Hello,

We build camera robots to order for single television studios, about twelve a year, and no two tracks are the same length. We now need a remote-controlled camera dolly on floor track that lifts, pans and tilts the camera without an operator beside it.

It carries 25 kg including the camera, which fixes with two 3/8-16 screws. The lens must come down to 1.2 m or lower, with at least 600 mm of lift, usable on air at 80 mm/s. Pan must be endless and reach 300°/s. Tilt must cover ±40° at 100°/s.

Our track is 32 mm pipe, 310 mm clear between the pipes, screwed to a flat floor. The first studio needs at least 3.5 m of travel, part of it on a left-hand bend of 7.5 m radius. We want 0.8 m/s, and a stop within 0.5 m if power fails. The camera must then stay at its height and tilt.

The lane between the sets allows a carriage 700 mm long and 650 mm wide, including anything that sticks out. With a 7 kg camera and the first track, the whole set should stay under 70 kg, because crews carry it in.

The supply is 48 V DC, 960 W, through one trailing cable. Microphones are open nearby, and crew walk around it. We need an emergency stop to ISO 13850 on the dolly and at the desk.

Works cost should be near €20,000 without the camera. We can't pay for tooling that needs hundreds of sets.

Regards

---

**1. What decides the design**

The hard case is 25 kg at full height on a 310 mm gauge. I estimate the dolly at 45 kg, so 70 kg moves. Its centre of gravity is then about 0.94 m above the rails, an estimate still to be tested. Half the rail spacing is 171 mm, so it tips sideways at 9.81 × 171/940 = 1.8 m/s². Along the track, with supports 213 mm from the middle and 101 mm above the floor, it tips at 9.81 × 213/871 = 2.4 m/s². Acceleration is therefore set to 1 m/s². Sideways, the bend asks for only 0.9²/7.5 = 0.11 m/s².

**2. Following a bend without scrubbing**

Four fixed wheels would be simplest. With corners 213 mm from the middle, each would stand 1.6° askew on the bend and scrub in its groove. I use four two-wheel bogies, each free to swivel and to rock ±4°, so that both wheels of a bogie share its load over pipe joints.

- The wheels are Ø88 urethane tyres on aluminium hubs. Urethane is also the quiet choice.
- Each pivot sits between its bogie's two wheels, under an arm of the 25 mm side beam that passes over the inner wheel.
- On the point of tipping, two bogies carry everything, about 345 N each. The arm then sees about 32 MPa where it leaves its root radius, which is low for 6061-T6, as that yields at 240 MPa or more.

**3. Driving and stopping on tyre grip**

A rack along the track would grip better, but it would have to be bent for every studio. I drive one wheel on each far bogie through a 3:1 belt.

- A 0.64 N·m servo gives 0.64 × 3/0.0342 = 56 N at the tyre before losses.
- With a light camera, two driven wheels carry about 128 N. At an assumed friction of 0.8 they grip with about 100 N.
- Each drive is limited to 42 N. Together they give 84 N, against 70 kg × 1 m/s² = 70 N.
- Without power the motor brakes hold about the same force: 0.9²/(2 × 84/70) = 0.34 m to stop.

Reflective floor marks slow the dolly to 0.2 m/s before the end buffers.

**4. Low lens and long lift**

With one moving tube, a lens at 1.2 m leaves about 740 mm between the foot's buffers and the guide tube's top. A 600 mm stroke, with the lower guides 160 mm below that top, needs 760 mm. Two moving stages of 350 mm fit easily and give 700 mm.

The tubes are Ø130, Ø102 and Ø78 in 6061-T6. The fixed one passes through the deck to 82 mm above the floor, which keeps the column low.

Plain sliding pads would need play or would stick. Instead, grooved rollers run on hardened Ø4 shafts, three lines per stage in two rows 120 mm apart. They also take pan torque. At 1 m/s² the payload alone puts 25 N × 1.236 m/0.12 m = 258 N on the top row of the fixed tube's guides. One roller is rated at 850 N static.

**5. A lift that holds without power**

A second screw could drive the upper stage, but it costs more and needs room. One 16 × 5 ball screw raises the middle stage, and two ropes over sheaves raise the upper stage as far again.

- The upper stage weighs about 330 N loaded. The screw carries twice that plus the middle stage, about 700 N.
- The 0.48 N·m servo through 4:1 gives 0.48 × 4 × 2π × 0.8/0.005 = 1,930 N.
- At 100 mm/s at the head, the motor turns at 2,400 rpm of its 3,000.
- The 3 N·m brake sits on the screw itself, so once it is closed a broken belt drops nothing. The load turns the screw with 700 × 0.005/2π = 0.56 N·m.
- Each Ø2 rope breaks at 2.3 kN, seven times the whole load. The sheaves bend it at 25 rope diameters.

**6. A head open on one side**

A fork with two uprights would be stiffer, but it widens the head and shuts off the camera's other side. I use one upright and an L-shaped cradle. Slotted plates let the camera slide to its balance. On its second pair of holes the 7 kg camera balances 28 mm behind its foremost place. There its lens hood swings 309 mm round the pan axis; at the front it would swing 336 mm, 672 mm across.

Pan and tilt share one size of strain-wave reducer, one motor frame, one mount and the same pulleys, which serves the cost.

- Pan is 50:1 and gives 0.2 × 1.5 × 50 × 0.7 = 10.5 N·m.
- Tilt is 100:1, rated at 16 N·m. That holds 25 kg with its centre 65 mm off the axis.
- Pan has no stop. A slip ring over the hollow reducer passes power, data and video.

**7. Cables and the stop loop**

The trailing cable brings supply and data and is tied to a rod beyond the wheels. The rod ends 325 mm from the pan axis; at 360 mm, rod and lens hood would take 669 mm, and the lane allows 650 mm. The picture leaves by a BNC socket on the deck, so a video line trails with it, in one braided sleeve. A second cable circles the column's foot and rises to a small side box. From there a hanging loop follows the lift to a single plug on the head.

The stop button stands on a post behind the column. Its loop also runs through a second button for the desk, which is to come with the set but isn't in the model yet. Either button cuts the motor bus and lets all four brakes close.

**8. Making twelve a year**

Castings would need patterns that twelve sets can't repay, so the shapes suit stock and general machines.

- Beams, blocks and most plates are milled from 6061-T6; a few flat plates are laser-cut. Most screw holes are made in simple jigs.
- Hubs, feet, flange and collar are turned. The tubes are drawn, bored true at their ends and milled where guides and shafts sit.
- Hoods and covers are 5052 sheet, laser-cut and bent. The hood sides are welded in.
- Axles and spacers are turned from free-cutting 303 stainless.
- Belt guards are printed in nylon, which gives their curved walls without a mould.
- The track is PVC pressure pipe, sawn to length or bent warm. It is cheap to change for each studio.
- Servos, amplifiers, reducers, ball screw, bearings, rollers and made-up ropes are bought. The two circuit boards are our own.

**9. Assembly and service**

1. Lay ties, pipes and end stops.
2. Build the chassis on its floor plate, with the electronics.
3. Stand the mast and ball screw on the middle foot. Reeve the ropes while the mast is open, then nest the tubes and set the rollers.
4. Add the column's foot and set the rope nuts before the brake covers them. Bolt on the deck, add the lift drive and lower everything into the chassis.
5. Close the floor hatch, hang the bogies and fit the hoods.
6. Build the head apart, set it on the column, plug it in, lock it with two knobs and mount the camera.

The hatch gives access to the lift belt. A port in the fixed tube reaches the ball nut's grease nipple when the column is down.

**10. Check against the brief**

- Payload 25 kg: met for lift, 1,930 N against 700 N; for tilt, only if its centre is balanced to within 65 mm of the tilt axis. Not shown for the guides: the 258 N leave out head and tubes, an off-centre camera, the rollers' preload and a hit on the buffers, which have to be added up.
- Lens height: met, 1,062 mm on the buffers and about 1,070 mm at the lower limit switch.
- Lift: met, 700 mm between the stops and about 684 mm between the limit switches, at 100 mm/s. Smoothness on air is to be tested.
- Pan: met, endless at 360°/s.
- Tilt: met, ±45° at 120°/s.
- Camera screws: met, two 3/8-16.
- Track and travel: met, 4.27 m including the 7.5 m bend.
- Speed: met, governed to 0.9 m/s.
- Stop without power: 0.34 m calculated; to be tested, as it rests on tyre grip, which falls when the driven wheels trail with the column up.
- Holding height: met, 3 N·m of brake against 0.56 N·m.
- Holding tilt: to be tested. Against 16 N·m the motor's brake must hold 16/150 = 0.11 N·m, or 16/100 = 0.16 N·m on the reducer's input, and its rating is still to be confirmed.
- Carriage: met with the 7 kg camera at its balance. It is 616 mm long over the handle screws, and 309 + 325 = 634 mm wide from the lens hood's swing to the end of the cable rod.
- Mass: 60 kg estimated, to which aluminium pipes add 9.7 m × 0.42 kg/m = 4 kg; to be weighed, with the claws.
- Trailing cable: one for supply and data; the video line runs beside it. One sleeve, not drawn yet, is to join the two; the buyer has still to be asked whether that counts as one cable.
- Supply: with travel held to 4 A a motor, the drives take 8 + 4 + 5 = 17 A, or 816 W. That leaves 144 W for camera, brakes and boards. The 12 V converter can give 100 W and the lift brake takes 8 W, so 36 W remain for the converter's losses, the other three brakes and the boards. Their draw has to be summed before continuous running can be said to fit 960 W. Peaks of all motors at once don't fit, so the controller staggers the starts; to be tested.
- Noise: to be tested. The fan is the likely source.
- Crew around it: missed. A push at the lens can tip the dolly, and a broken belt can let the cradle swing or the column sink; the weak spots say what has to be worked out.
- ISO 13850: a button on the dolly and one for the desk, both in one loop and both meant as part of the set; to be assessed. The dark post needs a yellow ground behind its button, and the loop must be shown to reach performance level c.
- Cost: not costed, so €20,000 isn't shown; bought parts and shop hours have to be priced. Stock pipe, shared head drives and the absence of casting tools serve it.

Weak spots:

- The dolly only rests on its pipes, so that it lifts off. At full height and load, a sideways push of 687 × 0.171/1.73 = 68 N at the lens tips it. Crew must be kept clear until removable claws on the bogies hold it down, under the pipes' widest line. PVC would bow up between its ties, so the pipes must be aluminium; pipes, ties and column guides have to be worked out for the pull. So do the claws themselves and the ties' spacing: under 300 N midway between ties 1.5 m apart, even an aluminium pipe of this wall bows by 300 × 1,500³/(48 × 69,000 × 32,900) = 9 mm.
- Hitting a buffer at 0.9 m/s with the column up can tip it: it brings 70 × 0.9²/2 = 28 J, and tipping takes 687 × 0.026 = 18 J. The claws must hold this too, and this needs a test.
- The tilt brake acts through a belt. If that belt breaks, the cradle swings to its buffers. The brake must move to the reducer's input, with a sensor that closes it when the belt fails; the upright's cover gets deeper. The input ends 2 mm under the cover today, so the brake's mount, the sensor and the cover have to be worked out together.
- If the lift belt breaks while the lift brake is open, the column sinks until the brake is closed. The lift's encoder is on the motor and doesn't see the screw. A sensor on the screw must close the brake as soon as the two disagree. Brake and belt cover leave 8.5 mm between them, so its type and place have to be worked out, and how far the column sinks before the brake holds.

None of this is in the model below yet. I won't release it before every change named here is made, with pipes, ties and column guides that bear the claws' pull.

design.py (build123d, millimetres) builds the pieces and their assembly, and ends with product, the parts list, where each made piece names the folder of its shop programs. Part 1 of 5:

FILE: design.py
"""Robotic camera dolly: pipe track, four swivelling bogies, two-stage telescopic column, pan-tilt head.

z is up on the column's axis, y runs along the track. Millimetres and degrees.
"""
import math
from functools import cache

from build123d import *


# ---------------------------------------------------------------- track
GAUGE, RAIL_D, RAIL_WALL = 310, 32, 3.6  # PN 25 pressure pipe
RAIL_X, RAIL_Z = (GAUGE + RAIL_D) / 2, RAIL_D / 2
TIE_W, TIE_T, TIE_L, TIE_PITCH, MID_TIE_Y = 26, 3, 440, 1500, 990
TIE_YS = [MID_TIE_Y + k * TIE_PITCH for k in (-1, 0, 1)]
CURVE_R, CURVE_ANGLE, CURVE_LEAD = 7500, 14, 40  # two straight lengths, then one that bends left and has a straight lead at each end
RAIL_L, JOINER_SPIGOT, JOINER_PRESS = TIE_PITCH - TIE_W, 30, 0.08
RAIL_SEAT_D, RAIL_SEAT_L = 25, JOINER_SPIGOT + 2  # each pipe end is reamed for its joiner
TIE_SCREWS = [(s * RAIL_X, y) for s in (-1, 1) for y in (-6.5, 6.5)]
TIE_FLOOR_HOLES = [(x, 0) for x in (-205, -90, 90, 205)]
STOP_W, STOP_H, STOP_T, STOP_R, STOP_FOOT, STOP_ANCHORS, ANCHOR_D = 50, 92, 8, 12, 110, (42, 90), 9  # end stops, each on two M8 floor anchors
TRACK_BUFFER_D, TRACK_BUFFER_L = 50, 75
MARK_W, MARK_L, MARK_T, MARK_OVER = 50, 600, 0.4, 20  # reflective tape on the floor before each end

# ---------------------------------------------------------------- bogies
BOGIE_Y, AXLE_Y, AXLE_Z, ROCKER_Z = 213, 47, 66, 101
WHEEL_D, WHEEL_W, GROOVE_R, TYRE_RIM_D = 88, 50, 17, 68
TYRE_SQUEEZE = 0.2  # under the dolly's weight, 65 N a wheel
ROLLING_R = AXLE_Z - RAIL_D + TYRE_SQUEEZE
HUB_D, HUB_W, HUB_BOSS_D, HUB_BOSS_W, HUB_BORE, HUB_PCD = 54, 39, 34, 42, 24, 44
AXLE_D, WHEEL_BEARING_D, WHEEL_BEARING_W = 12, 28, 8  # 6001-2RS
WHEEL_SEAT_D, JOURNAL_D = WHEEL_BEARING_D - 0.02, AXLE_D - 0.01  # N7 for the ring that turns, g6 for the one that stands
AXLE_COLLAR_D, AXLE_SPIGOT, AXLE_TAP, AXLE_DRAW = 16, 2, 14, 0.3  # an axle ends short of the floors of both seats, so that its screws clamp collar, rings and spacers
BEARING_SPACER_L = HUB_BOSS_W - 2 * WHEEL_BEARING_W
PLATE_T, PLATE_IN, PLATE_R = 8, 29, 21  # PLATE_IN: from the wheel's middle to a plate
BELT_ROOM = 12  # a driven bogie's inner plate stands this much further in
ROCKER_UP = ROCKER_Z - AXLE_Z
AXLES = [(-AXLE_Y, 0), (AXLE_Y, 0)]
BUSH_D, BUSH_L, BUSH_FLANGE_D, BUSH_FLANGE_T, BUSH_PCD, TRUNNION_D, TRUNNION_L = 12, 8.5, 34, 2, 25, 8, 12
ARM_UNDER, ARM_TOP, THRUST_T = 114, 124, 1.6
KINGPIN_D, KINGPIN_THREAD, KINGPIN_COLLAR_D, KINGPIN_COLLAR_T, KINGPIN_FLATS, KINGPIN_HEAD_T = 10, 8, 16, 1.5, 13, 6
SWIVEL_BUSH_D, SWIVEL_BUSH_L, SWIVEL_FLANGE_T = 13, 20, 1.5
KINGPIN_L, KINGPIN_STUD = SWIVEL_BUSH_L + 0.3, 20
BLOCK_W, BLOCK_END, BLOCK_H = 20, PLATE_IN - 1, SWIVEL_BUSH_L - SWIVEL_FLANGE_T
BLOCK_Z = ARM_UNDER - THRUST_T - SWIVEL_BUSH_L
ROCK, ROCKER_PIN_D, ROCKER_PIN_L, ROCKER_PIN_X, ROCKER_PIN_UP = 4, 4, 14, 16.5, 1.3  # two pins beside the pivot meet the swivel block's wings
WING_W, WING_T, WING_R = 40, 7, 4
WING_Z = ROCKER_Z + ROCKER_PIN_X * math.sin(math.radians(ROCK)) + ROCKER_PIN_UP * math.cos(math.radians(ROCK)) + ROCKER_PIN_D / 2
MOTOR_UP, READ_HEAD_R = 52, 21  # from an axle
READ_HEAD_LINE = 150

# ---------------------------------------------------------------- servos and HTD 3M belts
SERVO_W, SERVO_FLANGE_T, SERVO_PILOT_D, SERVO_PCD, SERVO_SHAFT_D, SERVO_SHAFT_L = 60, 7, 50, 70, 11, 22
SERVO_SEAT_D = SERVO_PILOT_D + 0.6
TRAVEL_TAKE_UP, LIFT_TAKE_UP = 1.5, 2  # each way, in the slots that tension a belt
M4_NUT_FLATS, M4_NUT_T, NUT_CHANNEL_W, NUT_CHANNEL_L, NUT_CHANNEL_DEPTH = 7, 3.2, 7.1, 11.4, 4.5
TRAVEL_MOTOR_L, LIFT_MOTOR_L, TRAVEL_BRAKE_L, ENCODER_L = 78, 60, 20, 14
BELT_PITCH, BELT_BACK, BELT_W, HEAD_BELT_W = 3, 1.3, 9, 6
MOTOR_TEETH, WHEEL_TEETH, SCREW_TEETH, HEAD_MOTOR_TEETH, REDUCER_TEETH = 20, 60, 80, 24, 36
BELT_OUT, PULLEY_GRUB_OUT = 15.5, 6.5  # from a servo's face
BELT_GRUB = PULLEY_GRUB_OUT - BELT_OUT
WHEEL_BELT_IN = PLATE_IN + BELT_ROOM + PLATE_T - BELT_OUT  # from the wheel's middle
GUARD_T, GUARD_FLANGE_T, GUARD_H, GUARD_WHEEL_R, GUARD_MOTOR_R, GUARD_SCREW_R = 2, 3, 15, 32, 15, 44
GUARD_SCREWS, MOTOR_PAD_TOP = [(-12, 82), (12, 82)], 88  # from the driven axle

# ---------------------------------------------------------------- chassis
FLOOR_Z, FLOOR_T, WALL_TOP, DECK_TOP, DECK_T = 40, 8, 191, 196, 18
FLOOR_TOP = FLOOR_Z + FLOOR_T
BEAM_T, BEAM_STEP_Z, BEAM_STEP, BEAM_CHAMFER, ARM_TIP_Y = 25, 128, 1, 15, 228
BEAM_IN, BEAM_OUT = RAIL_X - BEAM_T / 2, RAIL_X + BEAM_T / 2
BEAM_HOLE_D, BEAM_HOLE_PITCH, BEAM_HOLE_Z = 58, 70, 82
END_Y, WALL_T, DECK_X = 113, 12, 169
WALL_IN = END_Y - WALL_T
WINDOW_W, WINDOW_H, WINDOW_Z = 190, 84, 114  # cable and air way behind each hood
SOCKET_X, SOCKET_Z = 135, 141
SOCKET_FLANGE, SOCKET_HOLES, SOCKET_THREAD, SOCKET_L, SOCKET_BARREL, SOCKET_CUT_OUT, PLUG_NUT_D = 38, 29.4, 31.75, 12, 28.6, 29.2, 37  # MIL-C-5015 shell size 20, 1 1/4-18
PLUG_ELBOW, PLUG_NOSE, PLUG_TURN = 24, 36, 40
WALL_SCREW_XS, WALL_SCREW_Z = (-122, -50, 50, 122), 184
DECK_SCREW_X, DECK_CORNER_Y, DECK_SIDE_Y = BEAM_IN + 5, 106, 35
DECK_CORNERS = [(s * DECK_SCREW_X, e * DECK_CORNER_Y) for s in (-1, 1) for e in (-1, 1)]
DECK_SIDES = [(s * DECK_SCREW_X, e * DECK_SIDE_Y) for s in (-1, 1) for e in (-1, 1)]
BEAM_SCREW_YS, WALL_FOOT_XS = (-104, -35, 35, 104), (-130, 0, 130)
FLOOR_SCREWS = [(s * RAIL_X, y) for s in (-1, 1) for y in BEAM_SCREW_YS] + [(x, e * (END_Y - WALL_T / 2)) for e in (-1, 1) for x in WALL_FOOT_XS]
SENSOR_WAY, CABLE_BUSH_D = (132, 90), 6  # for the measuring wheel's lead
MARKER_X, MARKER_Y, MARKER_L = 70, 84, 30  # the right sensor looks down at the near end's mark, the left one at the far end's
MARKERS = [(s * MARKER_X, MARKER_Y) for s in (1, -1)]
HATCH_X0, HATCH_X1, HATCH_W, HATCH_LAP = -148, 54, 106, 12  # in the floor, under the lift drive
HATCH_SCREWS = [(x, e * (HATCH_W + HATCH_LAP) / 2) for x in (HATCH_X0 + 18, HATCH_X1 - 18) for e in (-1, 1)]
TRAY_DEPTH = 12  # of the hatch's cover, under the lift belt
STOP_BUTTON, STOP_PANEL_T, STOP_HOLE_D, STOP_WAY_D = (99, 89), 6, 22.4, 10  # behind the column
POST_D, POST_BORE, POST_H, POST_SCREW_LINES = 44, 32, 60, (190, 270, 350)  # lifts the stop button over flange, bolts and cables
VIDEO_SOCKET, VIDEO_SCREW_X, VIDEO_UP, VIDEO_H, VIDEO_WAY = (-138, 91), 9, 12, 19, (124, 10)  # a BNC plug is 14.5 across
ROD_W, ROD_Y, ROD_X0, ROD_X1, ROD_SCREW_XS, ROD_TIE_X = 12, -78, 98, 325, (114, 152), 312  # with the lens hood's swing of 309 the rod keeps within the lane's 650

HOOD_X, HOOD_T, HOOD_SIDE_T, SHEET_GAP = 112, 2, 3, 0.5
HOOD_TOP, HOOD_KNEE_Y, HOOD_KNEE_R, HOOD_SLOPE, HOOD_NOSE_Y, HOOD_NOSE_R = 194, 140, 10, 26, 283, 84
TRAY_X, TRAY_Y, HOOD_BACK_Y = HOOD_X - HOOD_SIDE_T - SHEET_GAP, HOOD_NOSE_Y - HOOD_T, END_Y + SHEET_GAP
HOOD_SCREW_Y, CORNER_W, CORNER_L = 252, 12, 24
HOOD_STUD_D, HOOD_STUD_L, HOOD_SLOT_W = 5, 3.3, 5.4  # the near hood's sides slide down over two shoulder screws
BRACKET_Z, BRACKET_W, BRACKET_T, BRACKET_L, BRACKET_FOOT, BRACKET_SCREW_X, BRACKET_SCREW_YS = 170, 12, 1.5, 50, 15, 121, (138, 154)
FAN_Y, FAN_Z, FAN_W, FAN_T, FAN_HOLES, FAN_D = 203, 117, 50, 15, 40, 47
MOTOR_NOTCH_Y, MOTOR_NOTCH_Z = 208, 156  # open below, so that the hood lifts off
HANDLE_D, HANDLE_X, HANDLE_Y, HANDLE_Z0, HANDLE_Z1, HANDLE_R, HANDLE_END_X = 14, 93, 295, 44, 131, 20, 45
CLEAT_X, CLEAT_W, CLEAT_HEAD, CLEAT_Z, CLEAT_TAIL_Y, CLEAT_SCREW_YS = 59, 24, 22, 32, 248, (256, 271)

AMP_L, AMP_W, AMP_H, AMP_HOLES = 64, 44, 26, 74
AMPS = {"lift": (112, 36, 90), "right": (50, 230, 0), "left": (-50, 230, 0)}  # x, y and turn; beside the column and under the far hood
SHUNT = (112, -50, 90)
BOARD_AT, BOARD_L, BOARD_W, BOARD_T, BOARD_LIFT = (-28, -205), 130, 110, 1.6, 10
BOARD_HOLES = [(s * (BOARD_L / 2 - 5), e * (BOARD_W / 2 - 5)) for s in (-1, 1) for e in (-1, 1)]
BOARD_PLUGS = {"inlet": (-36, 46), "drives": (-1, 46), "head": (25, 46), "converter": (41, 46), "stop": (51, 46), "limit": (58, 28), "wheel": (58, 10), "fan": (-58, -30)}
BRICK_AT, BRICK_L, BRICK_W, BRICK_H, BRICK_HOLES = (70, -200), 74, 44, 22, 84

# ---------------------------------------------------------------- column
STAGE_DOWN, STAGE_UP = 120, 230
FINGER_GAP = 25  # left under the collar when the column is right down
A_LINES, B_LINES = (40, 160, 280), (100, 220, 340)  # guides of the middle tube, of the upper tube
BETWEEN_LINES = tuple(range(10, 360, 60))
LOWER_D, LOWER_BORE, LOWER_Z0, LOWER_Z1 = 130, 118, 82, 682
MIDDLE_D, MIDDLE_BORE, MIDDLE_Z0, MIDDLE_Z1 = 102, 92, 244, 839
CAP_T, LOWER_CAP_D, LOWER_CAP_H, LOWER_CAP_BORE, CAP_NOTCH_W, CAP_NOTCH_R, CAP_BEVEL = 4, 134, 20, 110, 35, 58.5, 1.5
MIDDLE_CAP_D, MIDDLE_CAP_BORE, MIDDLE_CAP_SPIGOT = 104, 84, 6
CAP_SCREW_R = (LOWER_D + LOWER_BORE) / 4
FLANGE_D, FLANGE_T, FLANGE_PCD, FLANGE_FIRST = 216, 26, 188, 30
LOWER_PILOT_D, FLANGE_PIN_D, FLANGE_PIN_L, FLANGE_PIN_LINE = 128, 6, 50, 75  # the tube is turned to a shoulder that stands on the flange, and a dowel clocks it
GREASE_PORT_D, GREASE_LINE = 16, 270  # faces the ball nut's nipple when the column is down
STRIP_W, STRIP_T, STRIP_SCREW_X, STRIP_SCREW_END, MIDDLE_FLAT_R, UPPER_FLAT_R = 20, 1, 6, 6, 50, 37
WAY_D, WAY_L, WAY_X, WAY_UP = 4, 530, 4, 0.5  # two hardened shafts lie in each flat and stand out through its strip
ROLLER_D, ROLLER_W, ROLLER_RING_W, ROLLER_BORE, ROLLER_TO_WAY, ROLLER_IN = 16, 8, 7, 5, 9, 3  # LFR 50/5-4, two side by side
ROLLER_SLOT_W, ROLLER_SLOT_L = 2 * ROLLER_W + 0.1, ROLLER_D + 3
GUIDE_W, GUIDE_H, GUIDE_T, GUIDE_EAR_T, GUIDE_PAD, NOSE_W, NOSE_H, NOSE_T, NOSE_R, NOSE_PLAY = 32, 40, 7, 3.5, 27, 22, 24, 7.5, 6, 1
GUIDE_RAMP = 3  # on the pad's edges: it pushes a finger off the lower cap's notch
GUIDE_GAP, JACK_X, JACK_L = 0.5, 13, 5  # four screws draw a block in until its rollers bear, and two set screws hold it there
GUIDE_SEAT, GUIDE_JACKS = GUIDE_H + 1, [(-JACK_X, 0), (JACK_X, 0)]
GUIDE_SCREWS = [(x, y) for x in (-11, 11) for y in (-16.5, 16.5)]
LOWER_SEAT_R, MIDDLE_SEAT_R = (r + WAY_UP + ROLLER_TO_WAY + ROLLER_IN - GUIDE_GAP for r in (MIDDLE_FLAT_R, UPPER_FLAT_R))
LOWER_ROWS, MIDDLE_ROWS = ((top + CAP_T - 160, top + CAP_T - 40) for top in (LOWER_Z1, MIDDLE_Z1))
UPPER_D, UPPER_BORE = 78, 66
UPPER_Z0, UPPER_Z1 = MIDDLE_ROWS[0] - NOSE_H / 2 - STAGE_UP - 14, MIDDLE_Z1 + CAP_T + STAGE_DOWN + FINGER_GAP
MIDDLE_STRIP_Z, MIDDLE_STRIP_L, UPPER_STRIP_Z, UPPER_STRIP_L = 275, 561, UPPER_Z0 + 1, UPPER_Z1 - UPPER_Z0 - 2
WIPER_T, WIPER_H, WIPER_SQUEEZE = 6.5, 5, 0.3
LOWER_SOCKET, MIDDLE_SOCKET, UPPER_SOCKET = (bore + 0.6 for bore in (LOWER_BORE, MIDDLE_BORE, UPPER_BORE))  # the tubes' ends are bored true
SLIP = 0.08  # play of a spigot in its socket
SUNK_IN_TUBE = 0.4  # a countersunk head lies this far under a tube's crown
FOOT_RIM, FOOT_SPIGOT, FOOT_SCREW_UP, FOOT_PCD = 6, 18, 9, 64
MIDDLE_RIM, UPPER_RIM, STAGE_SPIGOT, STAGE_SCREW_UP, UPPER_FOOT_BORE = 4, 6, 14, 7, 40
FOOT_Z, FOOT_TOP, MIDDLE_FOOT_Z = LOWER_Z0 - FOOT_RIM, LOWER_Z0 + FOOT_SPIGOT, MIDDLE_Z0 - MIDDLE_RIM
SCREW_D, SCREW_LEAD, SCREW_JOURNAL_D, SCREW_END_D, SCREW_BEARING_D, SCREW_BEARING_W = 16, 5, 12, 10, 32, 10  # SFU1605 on a 7201 pair
NUT_D, NUT_L, NUT_FLANGE_D, NUT_FLANGE_FLATS, NUT_FLANGE_T, NUT_PCD = 28, 42, 48, 40, 10, 38
SCREW_Z0, SCREW_Z1 = 37, MIDDLE_FOOT_Z - NUT_FLANGE_T + NUT_L + STAGE_UP
SCREW_TOP_TAP, SCREW_END_TAP, SCREW_STOP_T = 18, 12, 4
KEY_W, KEY_L, KEY_SEAT, KEY_Z = 3, 25, 1.8, 40  # DIN 6885 A, through pulley and brake hub
LIFT_MOTOR_X, LIFT_PLATE_T, LIFT_PLATE_W, LIFT_NOTCH_W, LIFT_MOUNT_L, LIFT_MOUNT_T, LIFT_PILLAR_L = -112, 8, 98, 70, 66, 6, 10
LIFT_PLATE_Z = FOOT_Z - LIFT_PLATE_T
LIFT_MOTOR_Z = LIFT_PLATE_Z - LIFT_PILLAR_L
LIFT_BELT_Z, SCREW_PULLEY_W = LIFT_MOTOR_Z - BELT_OUT, BELT_W + 3
LIFT_PILLARS = [(s * 24, e * (LIFT_PLATE_W + LIFT_NOTCH_W) / 4) for s in (-1, 1) for e in (-1, 1)]  # from the motor's axis
BRAKE_D, BRAKE_L, BRAKE_PCD, BRAKE_SUNK, BRAKE_HUB_D, BRAKE_LEAD_Z = 71, 18, 64, 4, 18, 60  # on the ball screw itself
BUFFER_D, BUFFER_H, LIFT_BUFFER_R = 20, 20, 38
MAST_D, MAST_WALL, MAST_PLUG, MAST_TOP, BOND_GAP = 36, 2, 20, 680, 0.2  # it stands on the middle foot, round the screw and inside the upper tube
MAST_Z, MAST_PLUG_D = MIDDLE_Z0 + STAGE_SPIGOT, MAST_D - 2 * MAST_WALL - BOND_GAP
ROPE_D, ROPE_SPAN, ROPE_LINE, ROPE_WAY_D, FERRULE_D, FERRULE_L = 2, 50, 10, 7, 7, 10  # two 7 x 19 ropes of 2.3 kN on sheaves of 25 rope diameters
SHEAVE_D, SHEAVE_W, SHEAVE_GROOVE_R, SHEAVE_FLARE, SHEAVE_Z = 54, 7, 1.1, 15, 716
SHEAVE_BEARING_D, SHEAVE_PIN_D, SHEAVE_PIN_L, SHEAVE_SPACER_L = 22, 8, 40, 4  # 608-2RS
SHEAVE_Y, SHEAVE_WINDOW_W, SHEAVE_WINDOW_R = (SHEAVE_W + SHEAVE_SPACER_L) / 2, 2 * SHEAVE_W + 3 * SHEAVE_SPACER_L + 0.1, 3.5
SHEAVE_BLOCK_D, SHEAVE_BLOCK_H, KEEPER_GAP = 42, 70, 1
STUD_DOWN, STUD_THREAD, STUD_L = 12.5, 30, 50  # a rope's fixed end, set by two nuts in the column's foot
STUD_WELL_D, STUD_WELL_DEPTH = 12, 12  # the nuts lie sunk, so that a rope can be taken up or let out above the brake
STUD_SEAT_Z = FOOT_Z + STUD_WELL_DEPTH
BOX_W, BOX_R, BOX_Z0, BOX_Z1, BOX_T, BOX_END_T, BOX_SCREW_Y, BOX_COVER_SCREW_Y = 44, 98, 434, 572, 2, 12, 13, 6
BOX_SEAT, BOX_COVER_R = BOX_END_T + 0.4, LOWER_SEAT_R + 0.5
BOX_END_ZS = (BOX_Z0 + BOX_END_T / 2, BOX_Z1 - BOX_END_T / 2)
BOX_GLAND, TERMINAL_Z, LOOP_GLAND_Z = (79, 0), 498, 546
TERMINAL_SCREW_ZS = (TERMINAL_Z - 12, TERMINAL_Z + 12)
SENSOR_GAP, LIMIT_EARLY, LIMIT_L, HOME_L = 1, 4, 24, 16
LIMIT_R = MIDDLE_D / 2 + SENSOR_GAP
LIMITS = [(0, MIDDLE_FOOT_Z - STAGE_DOWN + LIMIT_EARLY), (350, MIDDLE_FOOT_Z + STAGE_UP - LIMIT_EARLY)]  # azimuth, height
COLLAR_D, COLLAR_H, COLLAR_SPIGOT, COLLAR_BORE, COLLAR_SCREW_DOWN, COLLAR_FLAT_R = 88, 28, 33, 44, (9, 25), 42.5
HEAD_SPIGOT_D, HEAD_SPIGOT_L, KNOB_LINES, KNOB_DIMPLE_D = 56, 23, (160, 340), 7
KNOB_TIP_D = 2
KNOB_TIP_R = (HEAD_SPIGOT_D - KNOB_DIMPLE_D + KNOB_TIP_D) / 2
COLLAR_TOP, KNOB_Z = UPPER_Z1 + COLLAR_H, UPPER_Z1 + COLLAR_H / 2
HYBRID_LINE, HYBRID_THREAD, HYBRID_D, HYBRID_SEAT_R, HYBRID_OUT, HYBRID_PLUG_L, COLLAR_SLOT_W = 70, 16, 20, 26, 12, 46, 21  # the head's one socket, in a slot of the collar
HYBRID_Z = COLLAR_TOP - HEAD_SPIGOT_L / 2
HEAD_KEY_D, HEAD_KEY_L, HEAD_KEY_OUT, HEAD_KEY_R, HEAD_KEY_LINE = 6, 16, 5, 36, 250  # the head goes on one way only

# ---------------------------------------------------------------- head; its own x runs to the camera's back, y to the upright
PAN, HEAD_Z, TILT_UP = 10, COLLAR_TOP + 8, 246
HEAD_X, HEAD_Y0, HEAD_Y1, HEAD_H, UPRIGHT_Y, UPRIGHT_H = 64, -81, 129, 86, 86, 300
CHEEK_T, HEAD_T, HEAD_LIP, COVER_T = 6, 8, 2, 3
HEAD_IN, UPRIGHT_OUT = HEAD_X - CHEEK_T, UPRIGHT_Y + HEAD_T
COVER_EDGE_Y = UPRIGHT_OUT + SHEET_GAP
CORNER_Y, CHEEK_SCREW_UP = -37, HEAD_T + CORNER_W / 2
UPRIGHT_SCREW_ZS = (CHEEK_SCREW_UP, 190, 285)
CHEEK_SCREWS = [(CORNER_Y, CHEEK_SCREW_UP), (CORNER_Y, HEAD_H - HEAD_T / 2), *((UPRIGHT_Y + HEAD_T / 2, z) for z in UPRIGHT_SCREW_ZS)]
CHEEK_FOOT_YS, NEAR_WALL_XS, UPRIGHT_FOOT_XS = (-68, 18, 110), (-35, 35), (-36, 0, 36)
HEAD_RIM_SCREWS = [(s * (HEAD_X - CHEEK_T / 2), y) for s in (-1, 1) for y in CHEEK_FOOT_YS] + [(x, HEAD_Y0 + CHEEK_T / 2) for x in NEAR_WALL_XS]
REDUCER_D, REDUCER_FLANGE_T, REDUCER_PCD, REDUCER_PILOT_D, REDUCER_BACK = 80, 14, 71, 62, 20  # size 17
OUTPUT_D, OUTPUT_OUT, OUTPUT_PCD, OUTPUT_FIRST, INPUT_D, INPUT_BORE, INPUT_TOP = 52, 10, 40, 25, 20, 14, 30
DISC_T, OUTPUT_SEAT, BASE_SCREW_GRIP = HEAD_Z - COLLAR_TOP - 1, 1, 12
SLEEVE_D, SLEEVE_BORE, SLEEVE_L, SLEEVE_FLANGE_D, SLEEVE_FLANGE_T = INPUT_BORE - 1, 11, 45, 19, 1.5
SLEEVE_SUNK = 0.2  # the sleeve's flange lies under the face that the reducer's output is bolted to
RING_D, RING_L, RING_FLANGE_D, RING_FLANGE_T, RING_PCD, RING_ROTOR_D, RING_LUG, RING_LUG_DOWN = 36, 30, 50, 3, 43, 10, 3, 3  # capsule slip ring over the pan axis
BRIDGE_T, BRIDGE_POSTS = 4, [(-48, 10), (48, 10)]
PAN_RATIO, TILT_RATIO, REDUCER_BELT_UP = 50, 100, 25.5
FLAT_MOTOR_D, FLAT_MOTOR_L, FLAT_MOTOR_PCD, FLAT_PILOT_D, FLAT_SHAFT_D, FLAT_SHAFT_L, FLAT_BELT_OUT = 45, 24, 30, 16, 6, 15, 10.25
FLAT_ENCODER_L, FLAT_BRAKE_L = 8, 20
MOUNT_L, MOUNT_W, MOUNT_T = 76, 44, 4
MOUNT_HOLES = [(x, y) for x in (-32, 32) for y in (-15, 15)]
PAN_MOTOR_Y, PAN_SPACER, TILT_MOTOR_Z, TILT_SPACER = -50.5, 32, 48, 15
RING_Z = HEAD_T + PAN_SPACER + BRIDGE_T
HEAD_AMP_AT, HEAD_AMP_L, HEAD_AMP_W, HEAD_AMP_H, HEAD_AMP_HOLES = (41, 56), 34, 20, 34, 44
HEAD_WAY_X, HEAD_WAY_Z, HEAD_WAY_W, HEAD_WAY_H = 45, 54, 14, 44  # cable ways through the upright
HEAD_BOARD_Z, HEAD_BOARD_L, HEAD_BOARD_W, HEAD_BOARD_LIFT = 140, 100, 50, 5
HEAD_BOARD_HOLES = [(s * (HEAD_BOARD_L / 2 - 4), e * (HEAD_BOARD_W / 2 - 4)) for s in (-1, 1) for e in (-1, 1)]
HEAD_BOARD_PLUGS = {"in": (-30, -18), "tilt": (-11, -18), "pan home": (10, -20), "pan": (30, -18), "camera": (-26, 18), "tilt home": (24, 20)}
COVER_POSTS = [(s * x, z) for s in (-1, 1) for x, z in ((48, 98), (40, 286))]
PAN_HOME, PAN_FLAG_LINE, TILT_HOME, EARTH_SCREW = (46, -18), 70, (38, 182), (0, 106)
FLAG_D, FLAG_L, FLAG_IN = 4, 20, 8
PAN_HOME_Z = COLLAR_TOP + (DISC_T + FLAG_D) / 2 + SENSOR_GAP - HEAD_Z
CAMERA_GLAND, VIDEO_GLAND = (109, 200), (116, 174)  # in the rear cheek
ARM_Y, ARM_T, ARM_R, LEDGE_Y, LEDGE_W, LEDGE_T, SHELF_DOWN = 75, 10, 34, 54, 110, 14, 84
ARM_KNEE, ARM_CROWN = (LEDGE_W / 2, -50), (28, ARM_R)  # the ends of the arm's slanted edge
TILT_STOP, TILT_STOP_R, TILT_BUFFER_D = 47, 56, 14  # that edge meets a urethane sleeve on the upright
LEDGE_SCREWS = [(x, 64.5) for x in (-45, -15, 15, 45)]
SHELF_X0, SHELF_X1, SHELF_W, SHELF_T, SKIN_T, SLOT_X0, SLOT_X1, SLOT_W = -114, 82, 106, 6, 5, -96, 72, 10
SHELF_SLOT_X0 = -49  # the middle plate's shorter slot keeps the adaptor off the pan box
SHELF_SCREWS = [(x, y) for x in (SHELF_X0 + 7, SHELF_X1 - 7) for y in (-SHELF_W / 2 + 7, SHELF_W / 2 - 7)]
CAMERA_SCREW_XS, CAMERA_THREAD, CAMERA_SCREW_L = (-17, 70), 9.525, 25.4  # 3/8-16 UNC x 1
CAMERA_BACK, HOLE_STEP = 28, 30  # on its second pair of holes the camera slides up to 30 back, and it balances at 28
ADAPTOR_HOLES = [(x - ahead, 0) for x in CAMERA_SCREW_XS for ahead in (0, HOLE_STEP)]
ADAPTOR_Z, ADAPTOR_T = -SHELF_DOWN + SHELF_T + SKIN_T, 16
CAMERA_Z, CAMERA_W, CAMERA_FRONT, LENS_UP = ADAPTOR_Z + ADAPTOR_T, 114, -118, 32
ZOOM_AT, ZOOM_L, FOCUS_AT, FOCUS_L, BARREL_D, LENS_L = 100, 20, 124, 26, 58, 164  # from the B4 bayonet

# ---------------------------------------------------------------- standard sizes
CLEARANCE = {3: 3.4, 4: 4.5, 5: 5.5, 6: 6.6, 8: 8.4, 12: 13.5}
PITCH = {3: 0.5, 4: 0.7, 5: 0.8, 6: 1, 8: 1.25, 12: 1.75}
HEX_KEY = {3: 2.5, 4: 3, 5: 4, 6: 5, 8: 6}
CAP_HEAD = {3: 5.5, 4: 7, 5: 8.5, 6: 10, 8: 13}
SUNK_HEAD = 2.24  # ISO 10642, times the thread


# ================================================================ places and features
# A place is a Location whose z points out of the face that it lies on.
def above(z, points):
    return [Pos(x, y, z) for x, y in points]


def below(z, points):
    return [Pos(x, y, z) * Rot(180, 0, 0) for x, y in points]


def facing(way, x, y, z):
    """A place that looks along a level direction, its own y upward."""
    return Plane((x, y, z), x_dir=(-way[1], way[0], 0), z_dir=(way[0], way[1], 0)).location


def radial(azimuth, r, z):
    return Rot(0, 0, azimuth) * facing((1, 0), r, 0, z)


def along_y(side, x, y, z):
    """A place on a plate's upper or lower edge."""
    return Pos(x, y, z) * Rot(-90 * side, 0, 0)


def along_x(side, x, y, z):
    return Pos(x, y, z) * Rot(0, 90 * side, 0)


def polar(r, azimuths, centre=(0, 0)):
    return [(centre[0] + r * math.cos(math.radians(a)), centre[1] + r * math.sin(math.radians(a))) for a in azimuths]


def bolt_circle(pcd, count, first=0, centre=(0, 0)):
    return polar(pcd / 2, [first + 360 * k / count for k in range(count)], centre)


def square(pitch, centre=(0, 0)):
    return [(centre[0] + s * pitch / 2, centre[1] + e * pitch / 2) for s in (-1, 1) for e in (-1, 1)]


def each(frames, places):
    return [frame * place for frame in frames for place in places]


ON_FACE, UNDER_FACE = (Align.CENTER, Align.CENTER, Align.MIN), (Align.CENTER, Align.CENTER, Align.MAX)


def holes(places, d, depth):
    """Plain or tapped holes; a thread is drawn at its major diameter."""
    with Locations(*places):
        Cylinder(d / 2, depth, align=UNDER_FACE, mode=Mode.SUBTRACT)


def countersunk(places, thread, depth, deeper=0):
    with Locations(*places):
        CounterSinkHole(CLEARANCE[thread] / 2, SUNK_HEAD * thread / 2 + deeper, depth, 90)


def counterbored(places, thread, sunk, depth):
    holes(places, CAP_HEAD[thread] + 1, sunk)
    holes(places, CLEARANCE[thread], depth)


def section(*points):
    """Half the section of a turned piece, as (radius, z)."""
    with BuildSketch(Plane.XZ) as sketch:
        Polygon(*points)
    return sketch.sketch


def outline(plane, *corners):
    """A closed outline on a plane; a corner is (x, y) or (x, y, radius)."""
    with BuildSketch(plane) as sketch:
        Polygon(*[c[:2] for c in corners])
        for x, y, radius in [c for c in corners if len(c) == 3]:
            fillet(sketch.vertices().sort_by_distance((x, y, 0))[0], radius)
    return sketch.sketch


def hexagon(across_flats, z=0):
    with BuildSketch(Plane.XY.offset(z)) as sketch:
        RegularPolygon(across_flats / 2, 6, major_radius=False)
    return sketch.sketch


def belt_outline(big, little, centres):
    """Two circles and their tangents; the big one lies at the origin, the little one on +y."""
    lean = (big - little) / centres
    x = math.sqrt(1 - lean ** 2)
    a, b = (big * x, big * lean), (little * x, centres + little * lean)
    with BuildSketch() as sketch:
        with BuildLine():
            Line(a, b)
            ThreePointArc(b, (0, centres + little), (-b[0], b[1]))
            Line((-b[0], b[1]), (-a[0], a[1]))
            ThreePointArc((-a[0], a[1]), (0, -big), a)
        make_face()
    return sketch.sketch


def break_rims(part, diameters, size):
    """Chamfers the round edges of these diameters on the piece's two end faces."""
    ends = part.edges().filter_by(GeomType.CIRCLE).filter_by(Plane.XY).group_by(Axis.Z)
    chamfer([e for e in ends[0] + ends[-1] if any(abs(2 * e.radius - d) < 0.01 for d in diameters)], size)


def plain_ring(outside, bore, length):
    with BuildPart() as p:
        Cylinder(outside / 2, length, align=ON_FACE)
        Hole(bore / 2)
    return p.part


def pulley_radius(teeth):
    return round(teeth * BELT_PITCH / math.pi / 2 - 0.38, 2)


def rope_points(side):
    """Where the two lift ropes hang: side -1 goes down to the fixed foot, side 1 to the upper tube's foot."""
    return [tuple((Rot(0, 0, ROPE_LINE + half_turn) * Pos(side * ROPE_SPAN / 2, SHEAVE_Y)).position)[:2] for half_turn in (0, 180)]


# ================================================================ track
def pipe_section(plane):
    with BuildSketch(plane) as sketch:
        Circle(RAIL_D / 2)
        Circle(RAIL_D / 2 - RAIL_WALL, mode=Mode.SUBTRACT)
    return sketch.sketch


def on_curve(angle, radius=CURVE_R):
    """A place so far round the curve, its y along the track; the origin lies where the first lead begins."""
    return Pos(-radius, CURVE_LEAD) * Rot(0, 0, angle) * Pos(radius, 0)


@cache
def make_rail():
    with BuildPart() as p:
        extrude(pipe_section(Plane.XY), RAIL_L)
        holes([*above(RAIL_L, [(0, 0)]), *below(0, [(0, 0)])], RAIL_SEAT_D, RAIL_SEAT_L)
    return p.part


def curved_rail(radius):
    """It starts along +y and bends toward -x."""
    end = on_curve(CURVE_ANGLE, radius) * Pos(0, CURVE_LEAD)
    with BuildPart() as p:
        with BuildLine() as path:
            lead_in = Line((0, 0), (0, CURVE_LEAD))
            arc = JernArc(lead_in @ 1, lead_in % 1, radius, CURVE_ANGLE)
            Line(arc @ 1, end.position)
        sweep(pipe_section(Plane.XZ), path.line)
        holes([along_y(-1, 0, 0, 0), end * along_y(1, 0, 0, 0)], RAIL_SEAT_D, RAIL_SEAT_L)
    return p.part


@cache
def make_inner_curved_rail():
    return curved_rail(CURVE_R - RAIL_X)


@cache
def make_outer_curved_rail():
    return curved_rail(CURVE_R + RAIL_X)


@cache
def make_rail_joiner():
    """Plugs two pipe ends; its collar has a flat underneath for the tie."""
    with BuildPart() as p:
        Cylinder((RAIL_SEAT_D + JOINER_PRESS) / 2, TIE_W + 2 * JOINER_SPIGOT)
        break_rims(p, [RAIL_SEAT_D + JOINER_PRESS], 1)
        Cylinder(RAIL_D / 2, TIE_W)
        with Locations(along_y(-1, 0, TIE_T - RAIL_Z, 0)):
            Box(RAIL_D, TIE_W, TIE_T, align=ON_FACE, mode=Mode.SUBTRACT)
        holes([along_y(-1, 0, TIE_T - RAIL_Z, y) for _, y in TIE_SCREWS[:2]], 3, 12)
    return p.part


@cache
def make_cross_tie():
    with BuildPart() as p:
        with BuildSketch():
            RectangleRounded(TIE_L, TIE_W, 3)
        extrude(amount=TIE_T)
        countersunk(below(0, TIE_SCREWS), 3, TIE_T)
        holes(above(TIE_T, TIE_FLOOR_HOLES), CLEARANCE[5], TIE_T)
    return p.part


@cache
def make_end_stop():
    """A steel angle that butts on the last joiner and carries a buffer at axle height. Its foot lies along x, away from the track; y is upward."""
    t = STOP_T
    with BuildPart() as p:
        extrude(outline(Plane.XY, (0, 0, STOP_R + t), (STOP_FOOT, 0), (STOP_FOOT, t), (t, t, STOP_R), (t, STOP_H), (0, STOP_H)), STOP_W / 2, both=True)
        holes([along_y(1, x, t, 0) for x in STOP_ANCHORS], ANCHOR_D, t)
        holes([along_x(1, t, AXLE_Z, 0)], CLEARANCE[8], t)
    return p.part


# ================================================================ bogies; a piece's own z runs across the track
HUB_SCREWS = bolt_circle(HUB_PCD, 3, 90)
BUSH_SCREWS = bolt_circle(BUSH_PCD, 3, 30)
READ_HEAD_AT = polar(READ_HEAD_R, [READ_HEAD_LINE], AXLES[1])
ROCKER_PINS = [(s * ROCKER_PIN_X, ROCKER_UP + ROCKER_PIN_UP) for s in (-1, 1)]


@cache
def make_wheel_hub():
    with BuildPart() as p:
        Cylinder(HUB_D / 2, HUB_W)
        break_rims(p, [HUB_D], 1)
        Cylinder(HUB_BOSS_D / 2, HUB_BOSS_W)
        Hole(HUB_BORE / 2)
        holes([*above(HUB_BOSS_W / 2, [(0, 0)]), *below(-HUB_BOSS_W / 2, [(0, 0)])], WHEEL_SEAT_D, WHEEL_BEARING_W)
        break_rims(p, [WHEEL_SEAT_D, HUB_BOSS_D], 0.4)
        holes(below(-HUB_W / 2, HUB_SCREWS), 4, 12)
    return p.part


@cache
def make_tyre():
    """Urethane, 90 Shore A, bonded to its hub; its groove is a little wider than the pipe."""
    with BuildPart() as p:
        Cylinder(WHEEL_D / 2, WHEEL_W)
        fillet(p.edges().filter_by(GeomType.CIRCLE), 4)
        Torus(ROLLING_R + GROOVE_R, GROOVE_R, mode=Mode.SUBTRACT)
        holes([*above(WHEEL_W / 2, [(0, 0)]), *below(-WHEEL_W / 2, [(0, 0)])], TYRE_RIM_D, (WHEEL_W - HUB_W) / 2)
        Hole((HUB_D + 0.1) / 2)
    return p.part


def axle(longer):
    end = PLATE_IN + AXLE_SPIGOT
    length = 2 * end + longer
    with BuildPart() as p:
        with Locations((0, 0, end)):
            Cylinder(JOURNAL_D / 2, length, align=UNDER_FACE)
        break_rims(p, [JOURNAL_D], 0.5)
        with Locations((0, 0, PLATE_IN)):
            Cylinder(AXLE_COLLAR_D / 2, PLATE_IN - HUB_BOSS_W / 2, align=UNDER_FACE)
        holes([*above(end, [(0, 0)]), *below(end - length, [(0, 0)])], 6, AXLE_TAP)
    return p.part


@cache
def make_axle():
    return axle(0)


@cache
def make_long_axle():
    return axle(BELT_ROOM)


@cache
def make_axle_spacer():
    return plain_ring(AXLE_COLLAR_D, AXLE_D + 0.2, PLATE_IN - HUB_BOSS_W / 2)


@cache
def make_long_spacer():
    return plain_ring(AXLE_COLLAR_D, AXLE_D + 0.2, PLATE_IN - HUB_BOSS_W / 2 + BELT_ROOM)


@cache
def make_bearing_spacer():
    """Stands between a wheel's two inner rings; its collar keeps it in line with them until the axle is in."""
    with BuildPart() as p:
        Cylinder(AXLE_COLLAR_D / 2, BEARING_SPACER_L)
        Cylinder((HUB_BORE - 1) / 2, BEARING_SPACER_L / 4)
        Hole((AXLE_D + 0.2) / 2)
    return p.part


def bogie_outline(motor_side):
    """A rounded triangle about the two axles and the rocker pivot; with a motor, a square pad above one axle."""
    top, pad = ROCKER_UP + PLATE_R, SERVO_W / 2 + 2
    if motor_side:
        corners = [(-114, -PLATE_R, PLATE_R), (AXLE_Y + pad, -PLATE_R, PLATE_R), (AXLE_Y + pad, MOTOR_PAD_TOP, 6), (AXLE_Y - pad, MOTOR_PAD_TOP, 6), (AXLE_Y - pad, top, 6), (-4, top, PLATE_R)]
        return outline(Plane.XY, *[(motor_side * x, y, r) for x, y, r in corners])
    with BuildSketch() as sketch:
        Polygon(*AXLES, (0, ROCKER_UP - 2))
        offset(amount=PLATE_R)
    return sketch.sketch


def bogie_plate(inner=True, motor_side=0, read_head=False):
    """z = 0 faces the wheels. A motor slides in slots, on nuts that lie in channels under the belt."""
    motor = (motor_side * AXLE_Y, MOTOR_UP)
    with BuildPart() as p:
        extrude(bogie_outline(motor_side), PLATE_T)
        holes(below(0, AXLES), AXLE_D + 0.05, AXLE_SPIGOT + AXLE_DRAW)
        countersunk(above(PLATE_T, AXLES), 6, PLATE_T)
        holes(above(PLATE_T, [(0, ROCKER_UP)]), BUSH_D, PLATE_T)
        holes(each([Pos(0, ROCKER_UP)], above(PLATE_T, BUSH_SCREWS)), 3, PLATE_T)
        if inner:
            holes(above(PLATE_T, ROCKER_PINS), ROCKER_PIN_D, PLATE_T)
        if motor_side:
            with BuildSketch():
                with Locations(motor):
                    SlotCenterToCenter(2 * TRAVEL_TAKE_UP, SERVO_SEAT_D, rotation=90)
                with Locations(bolt_circle(SERVO_PCD, 4, 45, motor)):
                    SlotCenterToCenter(2 * TRAVEL_TAKE_UP, CLEARANCE[4], rotation=90)
            extrude(amount=PLATE_T, mode=Mode.SUBTRACT)
            with BuildSketch():
                with Locations(bolt_circle(SERVO_PCD, 4, 45, motor)):
                    RectangleRounded(NUT_CHANNEL_W, NUT_CHANNEL_L, 2)
            extrude(amount=NUT_CHANNEL_DEPTH, mode=Mode.SUBTRACT)
            holes(each([Pos(motor[0], 0)], above(PLATE_T, GUARD_SCREWS)), 3, PLATE_T)
        if read_head:
            holes(above(PLATE_T, READ_HEAD_AT), 8, PLATE_T)
    return p.part


@cache
def make_bogie_plate():
    return bogie_plate(inner=False)


@cache
def make_inner_plate():
    return bogie_plate()


@cache
def make_sensor_plate():
    return bogie_plate(read_head=True)


@cache
def make_right_motor_plate():
    return bogie_plate(motor_side=1)


@cache
def make_left_motor_plate():
    return bogie_plate(motor_side=-1)


@cache
def make_travel_belt_guard():
    """Closes the belt's nips between motor plate and tyre. z = 0 lies on the plate, the origin on the driven axle."""
    t, wide = GUARD_T, 2 * (GUARD_WHEEL_R + GUARD_T)
    outside = belt_outline(GUARD_WHEEL_R + t, GUARD_MOTOR_R + t, MOTOR_UP)
    with BuildPart() as p:
        extrude(outside, GUARD_H + t)
        with BuildSketch():
            with Locations((0, MOTOR_UP)):
                RectangleRounded(2 * (GUARD_MOTOR_R + t) + 2, MOTOR_PAD_TOP - MOTOR_UP - 1, 4, align=(Align.CENTER, Align.MIN))
        extrude(amount=GUARD_FLANGE_T)
        extrude(belt_outline(GUARD_WHEEL_R, GUARD_MOTOR_R, MOTOR_UP), GUARD_H, mode=Mode.SUBTRACT)
        holes(above(GUARD_H + t, [(0, 0)]), WHEEL_D + 4, t)
        Box(wide, wide, GUARD_H, align=(Align.CENTER, Align.MAX, Align.MIN), mode=Mode.SUBTRACT)
        holes(above(GUARD_FLANGE_T, GUARD_SCREWS), CLEARANCE[3], GUARD_FLANGE_T)
    return p.part


@cache
def make_rocker_bush():
    """z = 0 lies on the plate's outer face."""
    with BuildPart() as p:
        Cylinder((BUSH_D - 0.05) / 2, BUSH_L, align=UNDER_FACE)
        Cylinder(BUSH_FLANGE_D / 2, BUSH_FLANGE_T, align=ON_FACE)
        Hole((TRUNNION_D + 0.05) / 2)
        break_rims(p, [BUSH_D - 0.05, BUSH_FLANGE_D], 0.4)
        holes(above(BUSH_FLANGE_T, BUSH_SCREWS), CLEARANCE[3], BUSH_FLANGE_T)
    return p.part


def swivel_block(longer):
    """The cross of the bogie's gimbal: kingpin along z, trunnions along x. The wings at its inner end are the rocker's stops."""
    inner = -BLOCK_END - longer
    half = [(BLOCK_END, BLOCK_W / 2, 3), (inner + WING_T, BLOCK_W / 2, WING_R + 0.5), (inner + WING_T, WING_W / 2, 1), (inner, WING_W / 2, 1)]
    with BuildPart() as p:
        extrude(outline(Plane.XY, *half, *[(x, -y, r) for x, y, r in reversed(half)]), BLOCK_H)
        with Locations([(inner, s * (BLOCK_W + WING_W) / 2, 0) for s in (-1, 1)]):
            Box(4 * WING_T, WING_W, WING_Z - BLOCK_Z, align=ON_FACE, mode=Mode.SUBTRACT)
        Hole(SWIVEL_BUSH_D / 2)
        break_rims(p, [SWIVEL_BUSH_D], 0.4)
        holes([along_x(1, BLOCK_END, 0, ROCKER_Z - BLOCK_Z), along_x(-1, inner, 0, ROCKER_Z - BLOCK_Z)], 6, 14)
    return p.part


@cache
def make_swivel_block():
    return swivel_block(0)


@cache
def make_long_swivel_block():
    return swivel_block(BELT_ROOM)


@cache
def make_kingpin():
    """z = 0 is the shoulder, which clamps the thrust washer under the arm. A socket reaches its hexagon from below, between the tyres."""
    with BuildPart() as p:
        Cylinder(KINGPIN_THREAD / 2, KINGPIN_STUD, align=ON_FACE)
        Cylinder((KINGPIN_D - 0.04) / 2, KINGPIN_L, align=UNDER_FACE)
        with Locations((0, 0, -KINGPIN_L)):
            Cylinder(KINGPIN_COLLAR_D / 2, KINGPIN_COLLAR_T, align=UNDER_FACE)
        break_rims(p, [KINGPIN_THREAD], 0.8)
        extrude(hexagon(KINGPIN_FLATS, -KINGPIN_L - KINGPIN_COLLAR_T), -KINGPIN_HEAD_T)
    return p.part


# ================================================================ chassis
AMP_SCREWS = [hole for x, y, turn in [*AMPS.values(), SHUNT] for hole in bolt_circle(AMP_HOLES, 2, turn, (x, y))]
BOARD_POSTS = [(BOARD_AT[0] + x, BOARD_AT[1] + y) for x, y in BOARD_HOLES]
BRICK_SCREWS = [(BRICK_AT[0], BRICK_AT[1] + e * BRICK_HOLES / 2) for e in (-1, 1)]
CLEAT_SCREWS = [(s * CLEAT_X, e * y) for e in (-1, 1) for s in (-1, 1) for y in CLEAT_SCREW_YS]
HOOD_CORNER_X = HOOD_X - HOOD_SIDE_T - CORNER_W / 2
HOOD_CORNER_FEET = [(s * HOOD_CORNER_X, -HOOD_SCREW_Y + CORNER_L / 2) for s in (-1, 1)]
FLANGE_BOLTS = bolt_circle(FLANGE_PCD, 4, FLANGE_FIRST)
VIDEO_SCREWS = [(VIDEO_SOCKET[0] + s * VIDEO_SCREW_X, VIDEO_SOCKET[1] + 5) for s in (-1, 1)]
POST_SCREW_R = (POST_D + POST_BORE) / 4
POST_SCREWS = polar(POST_SCREW_R, POST_SCREW_LINES, STOP_BUTTON)

@cache
def make_floor_plate():
    """One plate under the chassis and both hoods."""
    quarter = [(BEAM_OUT, END_Y), (TRAY_X, END_Y), (TRAY_X, TRAY_Y, 2)]
    half = quarter + [(-c[0], *c[1:]) for c in reversed(quarter)]
    with BuildPart() as p:
        extrude(outline(Plane.XY, *half, *[(-c[0], -c[1], *c[2:]) for c in half]), FLOOR_T)
        holes(above(FLOOR_T, [(s * TRAY_X, e * END_Y) for s in (-1, 1) for e in (-1, 1)]), 8, FLOOR_T)  # corner reliefs
        countersunk(below(0, FLOOR_SCREWS), 5, FLOOR_T)
        countersunk(below(0, HOOD_CORNER_FEET), 4, FLOOR_T)
        holes(above(FLOOR_T, CLEAT_SCREWS), 5, FLOOR_T)
        with BuildSketch():
            with Locations(((HATCH_X0 + HATCH_X1) / 2, 0)):
                RectangleRounded(HATCH_X1 - HATCH_X0, HATCH_W, 12)
        extrude(amount=FLOOR_T, mode=Mode.SUBTRACT)
        holes(above(FLOOR_T, AMP_SCREWS + BRICK_SCREWS + HATCH_SCREWS), 4, FLOOR_T)
        holes(above(FLOOR_T, MARKERS), 8, FLOOR_T)
        holes(above(FLOOR_T, BOARD_POSTS), 3, FLOOR_T)
        holes([along_y(e, 0, e * TRAY_Y, FLOOR_T / 2) for e in (-1, 1)], 3, 10)
    return p.part


@cache
def make_lift_belt_cover():
    """A tray that shuts the floor's hatch; its wall rings the lift belt and the brake. z = 0 lies under the floor."""
    high, lie = LIFT_PLATE_Z - SHEET_GAP - FLOOR_Z, Rot(0, 0, 90)
    outside = lie * belt_outline(GUARD_SCREW_R + GUARD_T, GUARD_MOTOR_R + GUARD_T, -LIFT_MOTOR_X)
    with BuildPart() as p:
        with BuildSketch():
            with Locations(((HATCH_X0 + HATCH_X1) / 2, 0)):
                RectangleRounded(HATCH_X1 - HATCH_X0 + HATCH_LAP, HATCH_W + 2 * HATCH_LAP, 12)
        extrude(amount=-GUARD_FLANGE_T)
        extrude(Pos(0, 0, -TRAY_DEPTH) * outside, TRAY_DEPTH + high)
        extrude(Pos(0, 0, GUARD_T - TRAY_DEPTH) * lie * belt_outline(GUARD_SCREW_R, GUARD_MOTOR_R, -LIFT_MOTOR_X), TRAY_DEPTH + high, mode=Mode.SUBTRACT)
        with Locations((LIFT_MOTOR_X, 0, LIFT_MOTOR_Z - LIFT_MOUNT_T - GUARD_T - FLOOR_Z)):
            Box(LIFT_MOUNT_L + 2 * LIFT_TAKE_UP + 2, HATCH_W, high, align=ON_FACE, mode=Mode.SUBTRACT)
        with Locations((GUARD_SCREW_R, 0, BRAKE_LEAD_Z - CABLE_BUSH_D / 2 - FLOOR_Z)):
            Box(4 * GUARD_T, CABLE_BUSH_D, high, align=ON_FACE, mode=Mode.SUBTRACT)
        holes(above(0, HATCH_SCREWS), CLEARANCE[4], GUARD_FLANGE_T)
    return p.part


@cache
def make_side_beam():
    """x along the track, y the height above the floor, z outward. The arms arch over the inner wheels to the kingpins."""
    half = [(END_Y, FLOOR_TOP), (END_Y, ARM_UNDER, ARM_UNDER - AXLE_Z), (ARM_TIP_Y, ARM_UNDER, 2), (ARM_TIP_Y, ARM_TOP, 4), (BOGIE_Y - 15, ARM_TOP), (END_Y, BEAM_STEP_Z, 5.5), (END_Y, WALL_TOP)]
    with BuildPart() as p:
        extrude(outline(Plane.XY, *half, *[(-c[0], *c[1:]) for c in reversed(half)]), BEAM_T + BEAM_STEP)
        with Locations((0, BEAM_STEP_Z + 6, BEAM_T)):
            Box(2 * ARM_TIP_Y, WALL_TOP, BEAM_STEP, align=(Align.CENTER, Align.MAX, Align.MIN), mode=Mode.SUBTRACT)
        chamfer(p.edges().filter_by(Axis.X).group_by(Axis.Y)[-1].sort_by(Axis.Z)[-1], BEAM_CHAMFER)
        holes(above(BEAM_T, [(k * BEAM_HOLE_PITCH, BEAM_HOLE_Z) for k in (-1, 0, 1)]), BEAM_HOLE_D, BEAM_T)
        holes([along_y(1, e * BOGIE_Y, ARM_TOP, BEAM_T / 2) for e in (-1, 1)], CLEARANCE[8], ARM_TOP - ARM_UNDER)
        holes([along_y(1, y, WALL_TOP, DECK_SCREW_X - BEAM_IN) for y in (-DECK_CORNER_Y, -DECK_SIDE_Y, DECK_SIDE_Y, DECK_CORNER_Y)], 4, 14)
        holes([along_y(-1, y, FLOOR_TOP, BEAM_T / 2) for y in BEAM_SCREW_YS], 5, 14)
    return p.part


def end_wall(sockets):
    """x across the track, y the height above the floor, z toward the hood."""
    with BuildPart() as p:
        with BuildSketch():
            with Locations((0, FLOOR_TOP)):
                Rectangle(2 * BEAM_IN, WALL_TOP - FLOOR_TOP, align=(Align.CENTER, Align.MIN))
            with Locations((0, WINDOW_Z)):
                RectangleRounded(WINDOW_W, WINDOW_H, 12, mode=Mode.SUBTRACT)
        extrude(amount=WALL_T)
        holes(above(WALL_T, [(x, WALL_SCREW_Z) for x in WALL_SCREW_XS]), CLEARANCE[5], WALL_T)
        holes(above(WALL_T, [(s * BRACKET_SCREW_X, BRACKET_Z) for s in (-1, 1)]), 4, WALL_T)
        holes([along_y(-1, x, FLOOR_TOP, WALL_T / 2) for x in WALL_FOOT_XS], 5, 14)
        if sockets:
            holes(above(WALL_T, [(s * SOCKET_X, SOCKET_Z) for s in (-1, 1)]), SOCKET_CUT_OUT, WALL_T)
            holes(above(WALL_T, [c for s in (-1, 1) for c in square(SOCKET_HOLES, (s * SOCKET_X, SOCKET_Z))]), 3, WALL_T)
            holes(above(WALL_T, [SENSOR_WAY]), CABLE_BUSH_D, WALL_T)
    return p.part


@cache
def make_near_wall():
    return end_wall(sockets=True)


@cache
def make_far_wall():
    return end_wall(sockets=False)


@cache
def make_deck():
    """Its lip lies on the walls and its body drops between them. z = 0 is the top."""
    with BuildPart() as p:
        Box(2 * DECK_X, 2 * END_Y, DECK_TOP - WALL_TOP, align=UNDER_FACE)
        Box(2 * BEAM_IN - 0.2, 2 * WALL_IN, DECK_T, align=UNDER_FACE)
        Hole((LOWER_PILOT_D + 0.3) / 2)
        holes(above(0, FLANGE_BOLTS), 12, DECK_T)
        holes(above(0, DECK_CORNERS), CLEARANCE[4], DECK_T)
        countersunk(above(0, DECK_SIDES), 4, DECK_T)
        holes(above(0, [(x, ROD_Y) for x in ROD_SCREW_XS]), 5, DECK_T)
        holes(above(0, VIDEO_SCREWS), 3, 10)
        holes(above(0, [(VIDEO_SOCKET[0], VIDEO_SOCKET[1] + 5), VIDEO_WAY]), CABLE_BUSH_D, DECK_T)
        holes(above(0, [STOP_BUTTON]), STOP_WAY_D, DECK_T)
        holes(above(0, POST_SCREWS), CLEARANCE[3], DECK_T)
        holes([along_y(e, x, e * WALL_IN, WALL_SCREW_Z - DECK_TOP) for e in (-1, 1) for x in WALL_SCREW_XS], 5, 10)
    return p.part


@cache
def make_stop_post():
    """z = 0 stands on the deck."""
    with BuildPart() as p:
        Cylinder(POST_D / 2, POST_H, align=ON_FACE)
        Hole(STOP_HOLE_D / 2)
        holes(below(0, [(0, 0)]), POST_BORE, POST_H - STOP_PANEL_T)
        break_rims(p, [POST_D], 0.5)
        holes(below(0, polar(POST_SCREW_R, POST_SCREW_LINES)), 3, 11)
    return p.part


def hood_line(inset):
    """The hood's contour, as (distance from the column, height, radius), so far inside its skin."""
    slope = math.radians(HOOD_SLOPE)
    knee, nose = HOOD_KNEE_Y - inset * math.tan(slope / 2), HOOD_NOSE_Y - inset
    top = HOOD_TOP - inset
    return [(HOOD_BACK_Y, top), (knee, top, HOOD_KNEE_R - inset), (nose, top - (nose - knee) * math.tan(slope), HOOD_NOSE_R - inset), (nose, FLOOR_Z)]


@cache
def make_hood_skin():
    """x away from the column, y the height above the floor, z across the track."""
    with BuildPart() as p:
        extrude(outline(Plane.XY, *hood_line(0), *reversed(hood_line(HOOD_T))), HOOD_X, both=True)
        holes([along_x(1, HOOD_NOSE_Y, FLOOR_Z + FLOOR_T / 2, 0)], CLEARANCE[3], HOOD_T + 1)
    return p.part


def hood_side(fan=False, motor=False):
    back = [(MOTOR_NOTCH_Y, FLOOR_Z), (MOTOR_NOTCH_Y, MOTOR_NOTCH_Z, 8), (HOOD_BACK_Y, MOTOR_NOTCH_Z)] if motor else [(HOOD_BACK_Y, FLOOR_Z)]
    with BuildPart() as p:
        extrude(outline(Plane.XY, *hood_line(HOOD_T), *back), HOOD_SIDE_T)
        holes(above(HOOD_SIDE_T, [(y, BRACKET_Z) for y in BRACKET_SCREW_YS]), 3, HOOD_SIDE_T)
        if not motor:
            with BuildSketch():
                with Locations((HOOD_SCREW_Y, FLOOR_Z)):
                    SlotCenterToCenter(2 * FLOOR_T + CORNER_W, HOOD_SLOT_W, rotation=90)
            extrude(amount=HOOD_SIDE_T, mode=Mode.SUBTRACT)
        if fan:
            holes(above(HOOD_SIDE_T, [(FAN_Y, FAN_Z)]), FAN_D, HOOD_SIDE_T)
            holes(above(HOOD_SIDE_T, square(FAN_HOLES, (FAN_Y, FAN_Z))), CLEARANCE[3], HOOD_SIDE_T)
    return p.part


@cache
def make_fan_side():
    return hood_side(fan=True)


@cache
def make_plain_side():
    return hood_side()
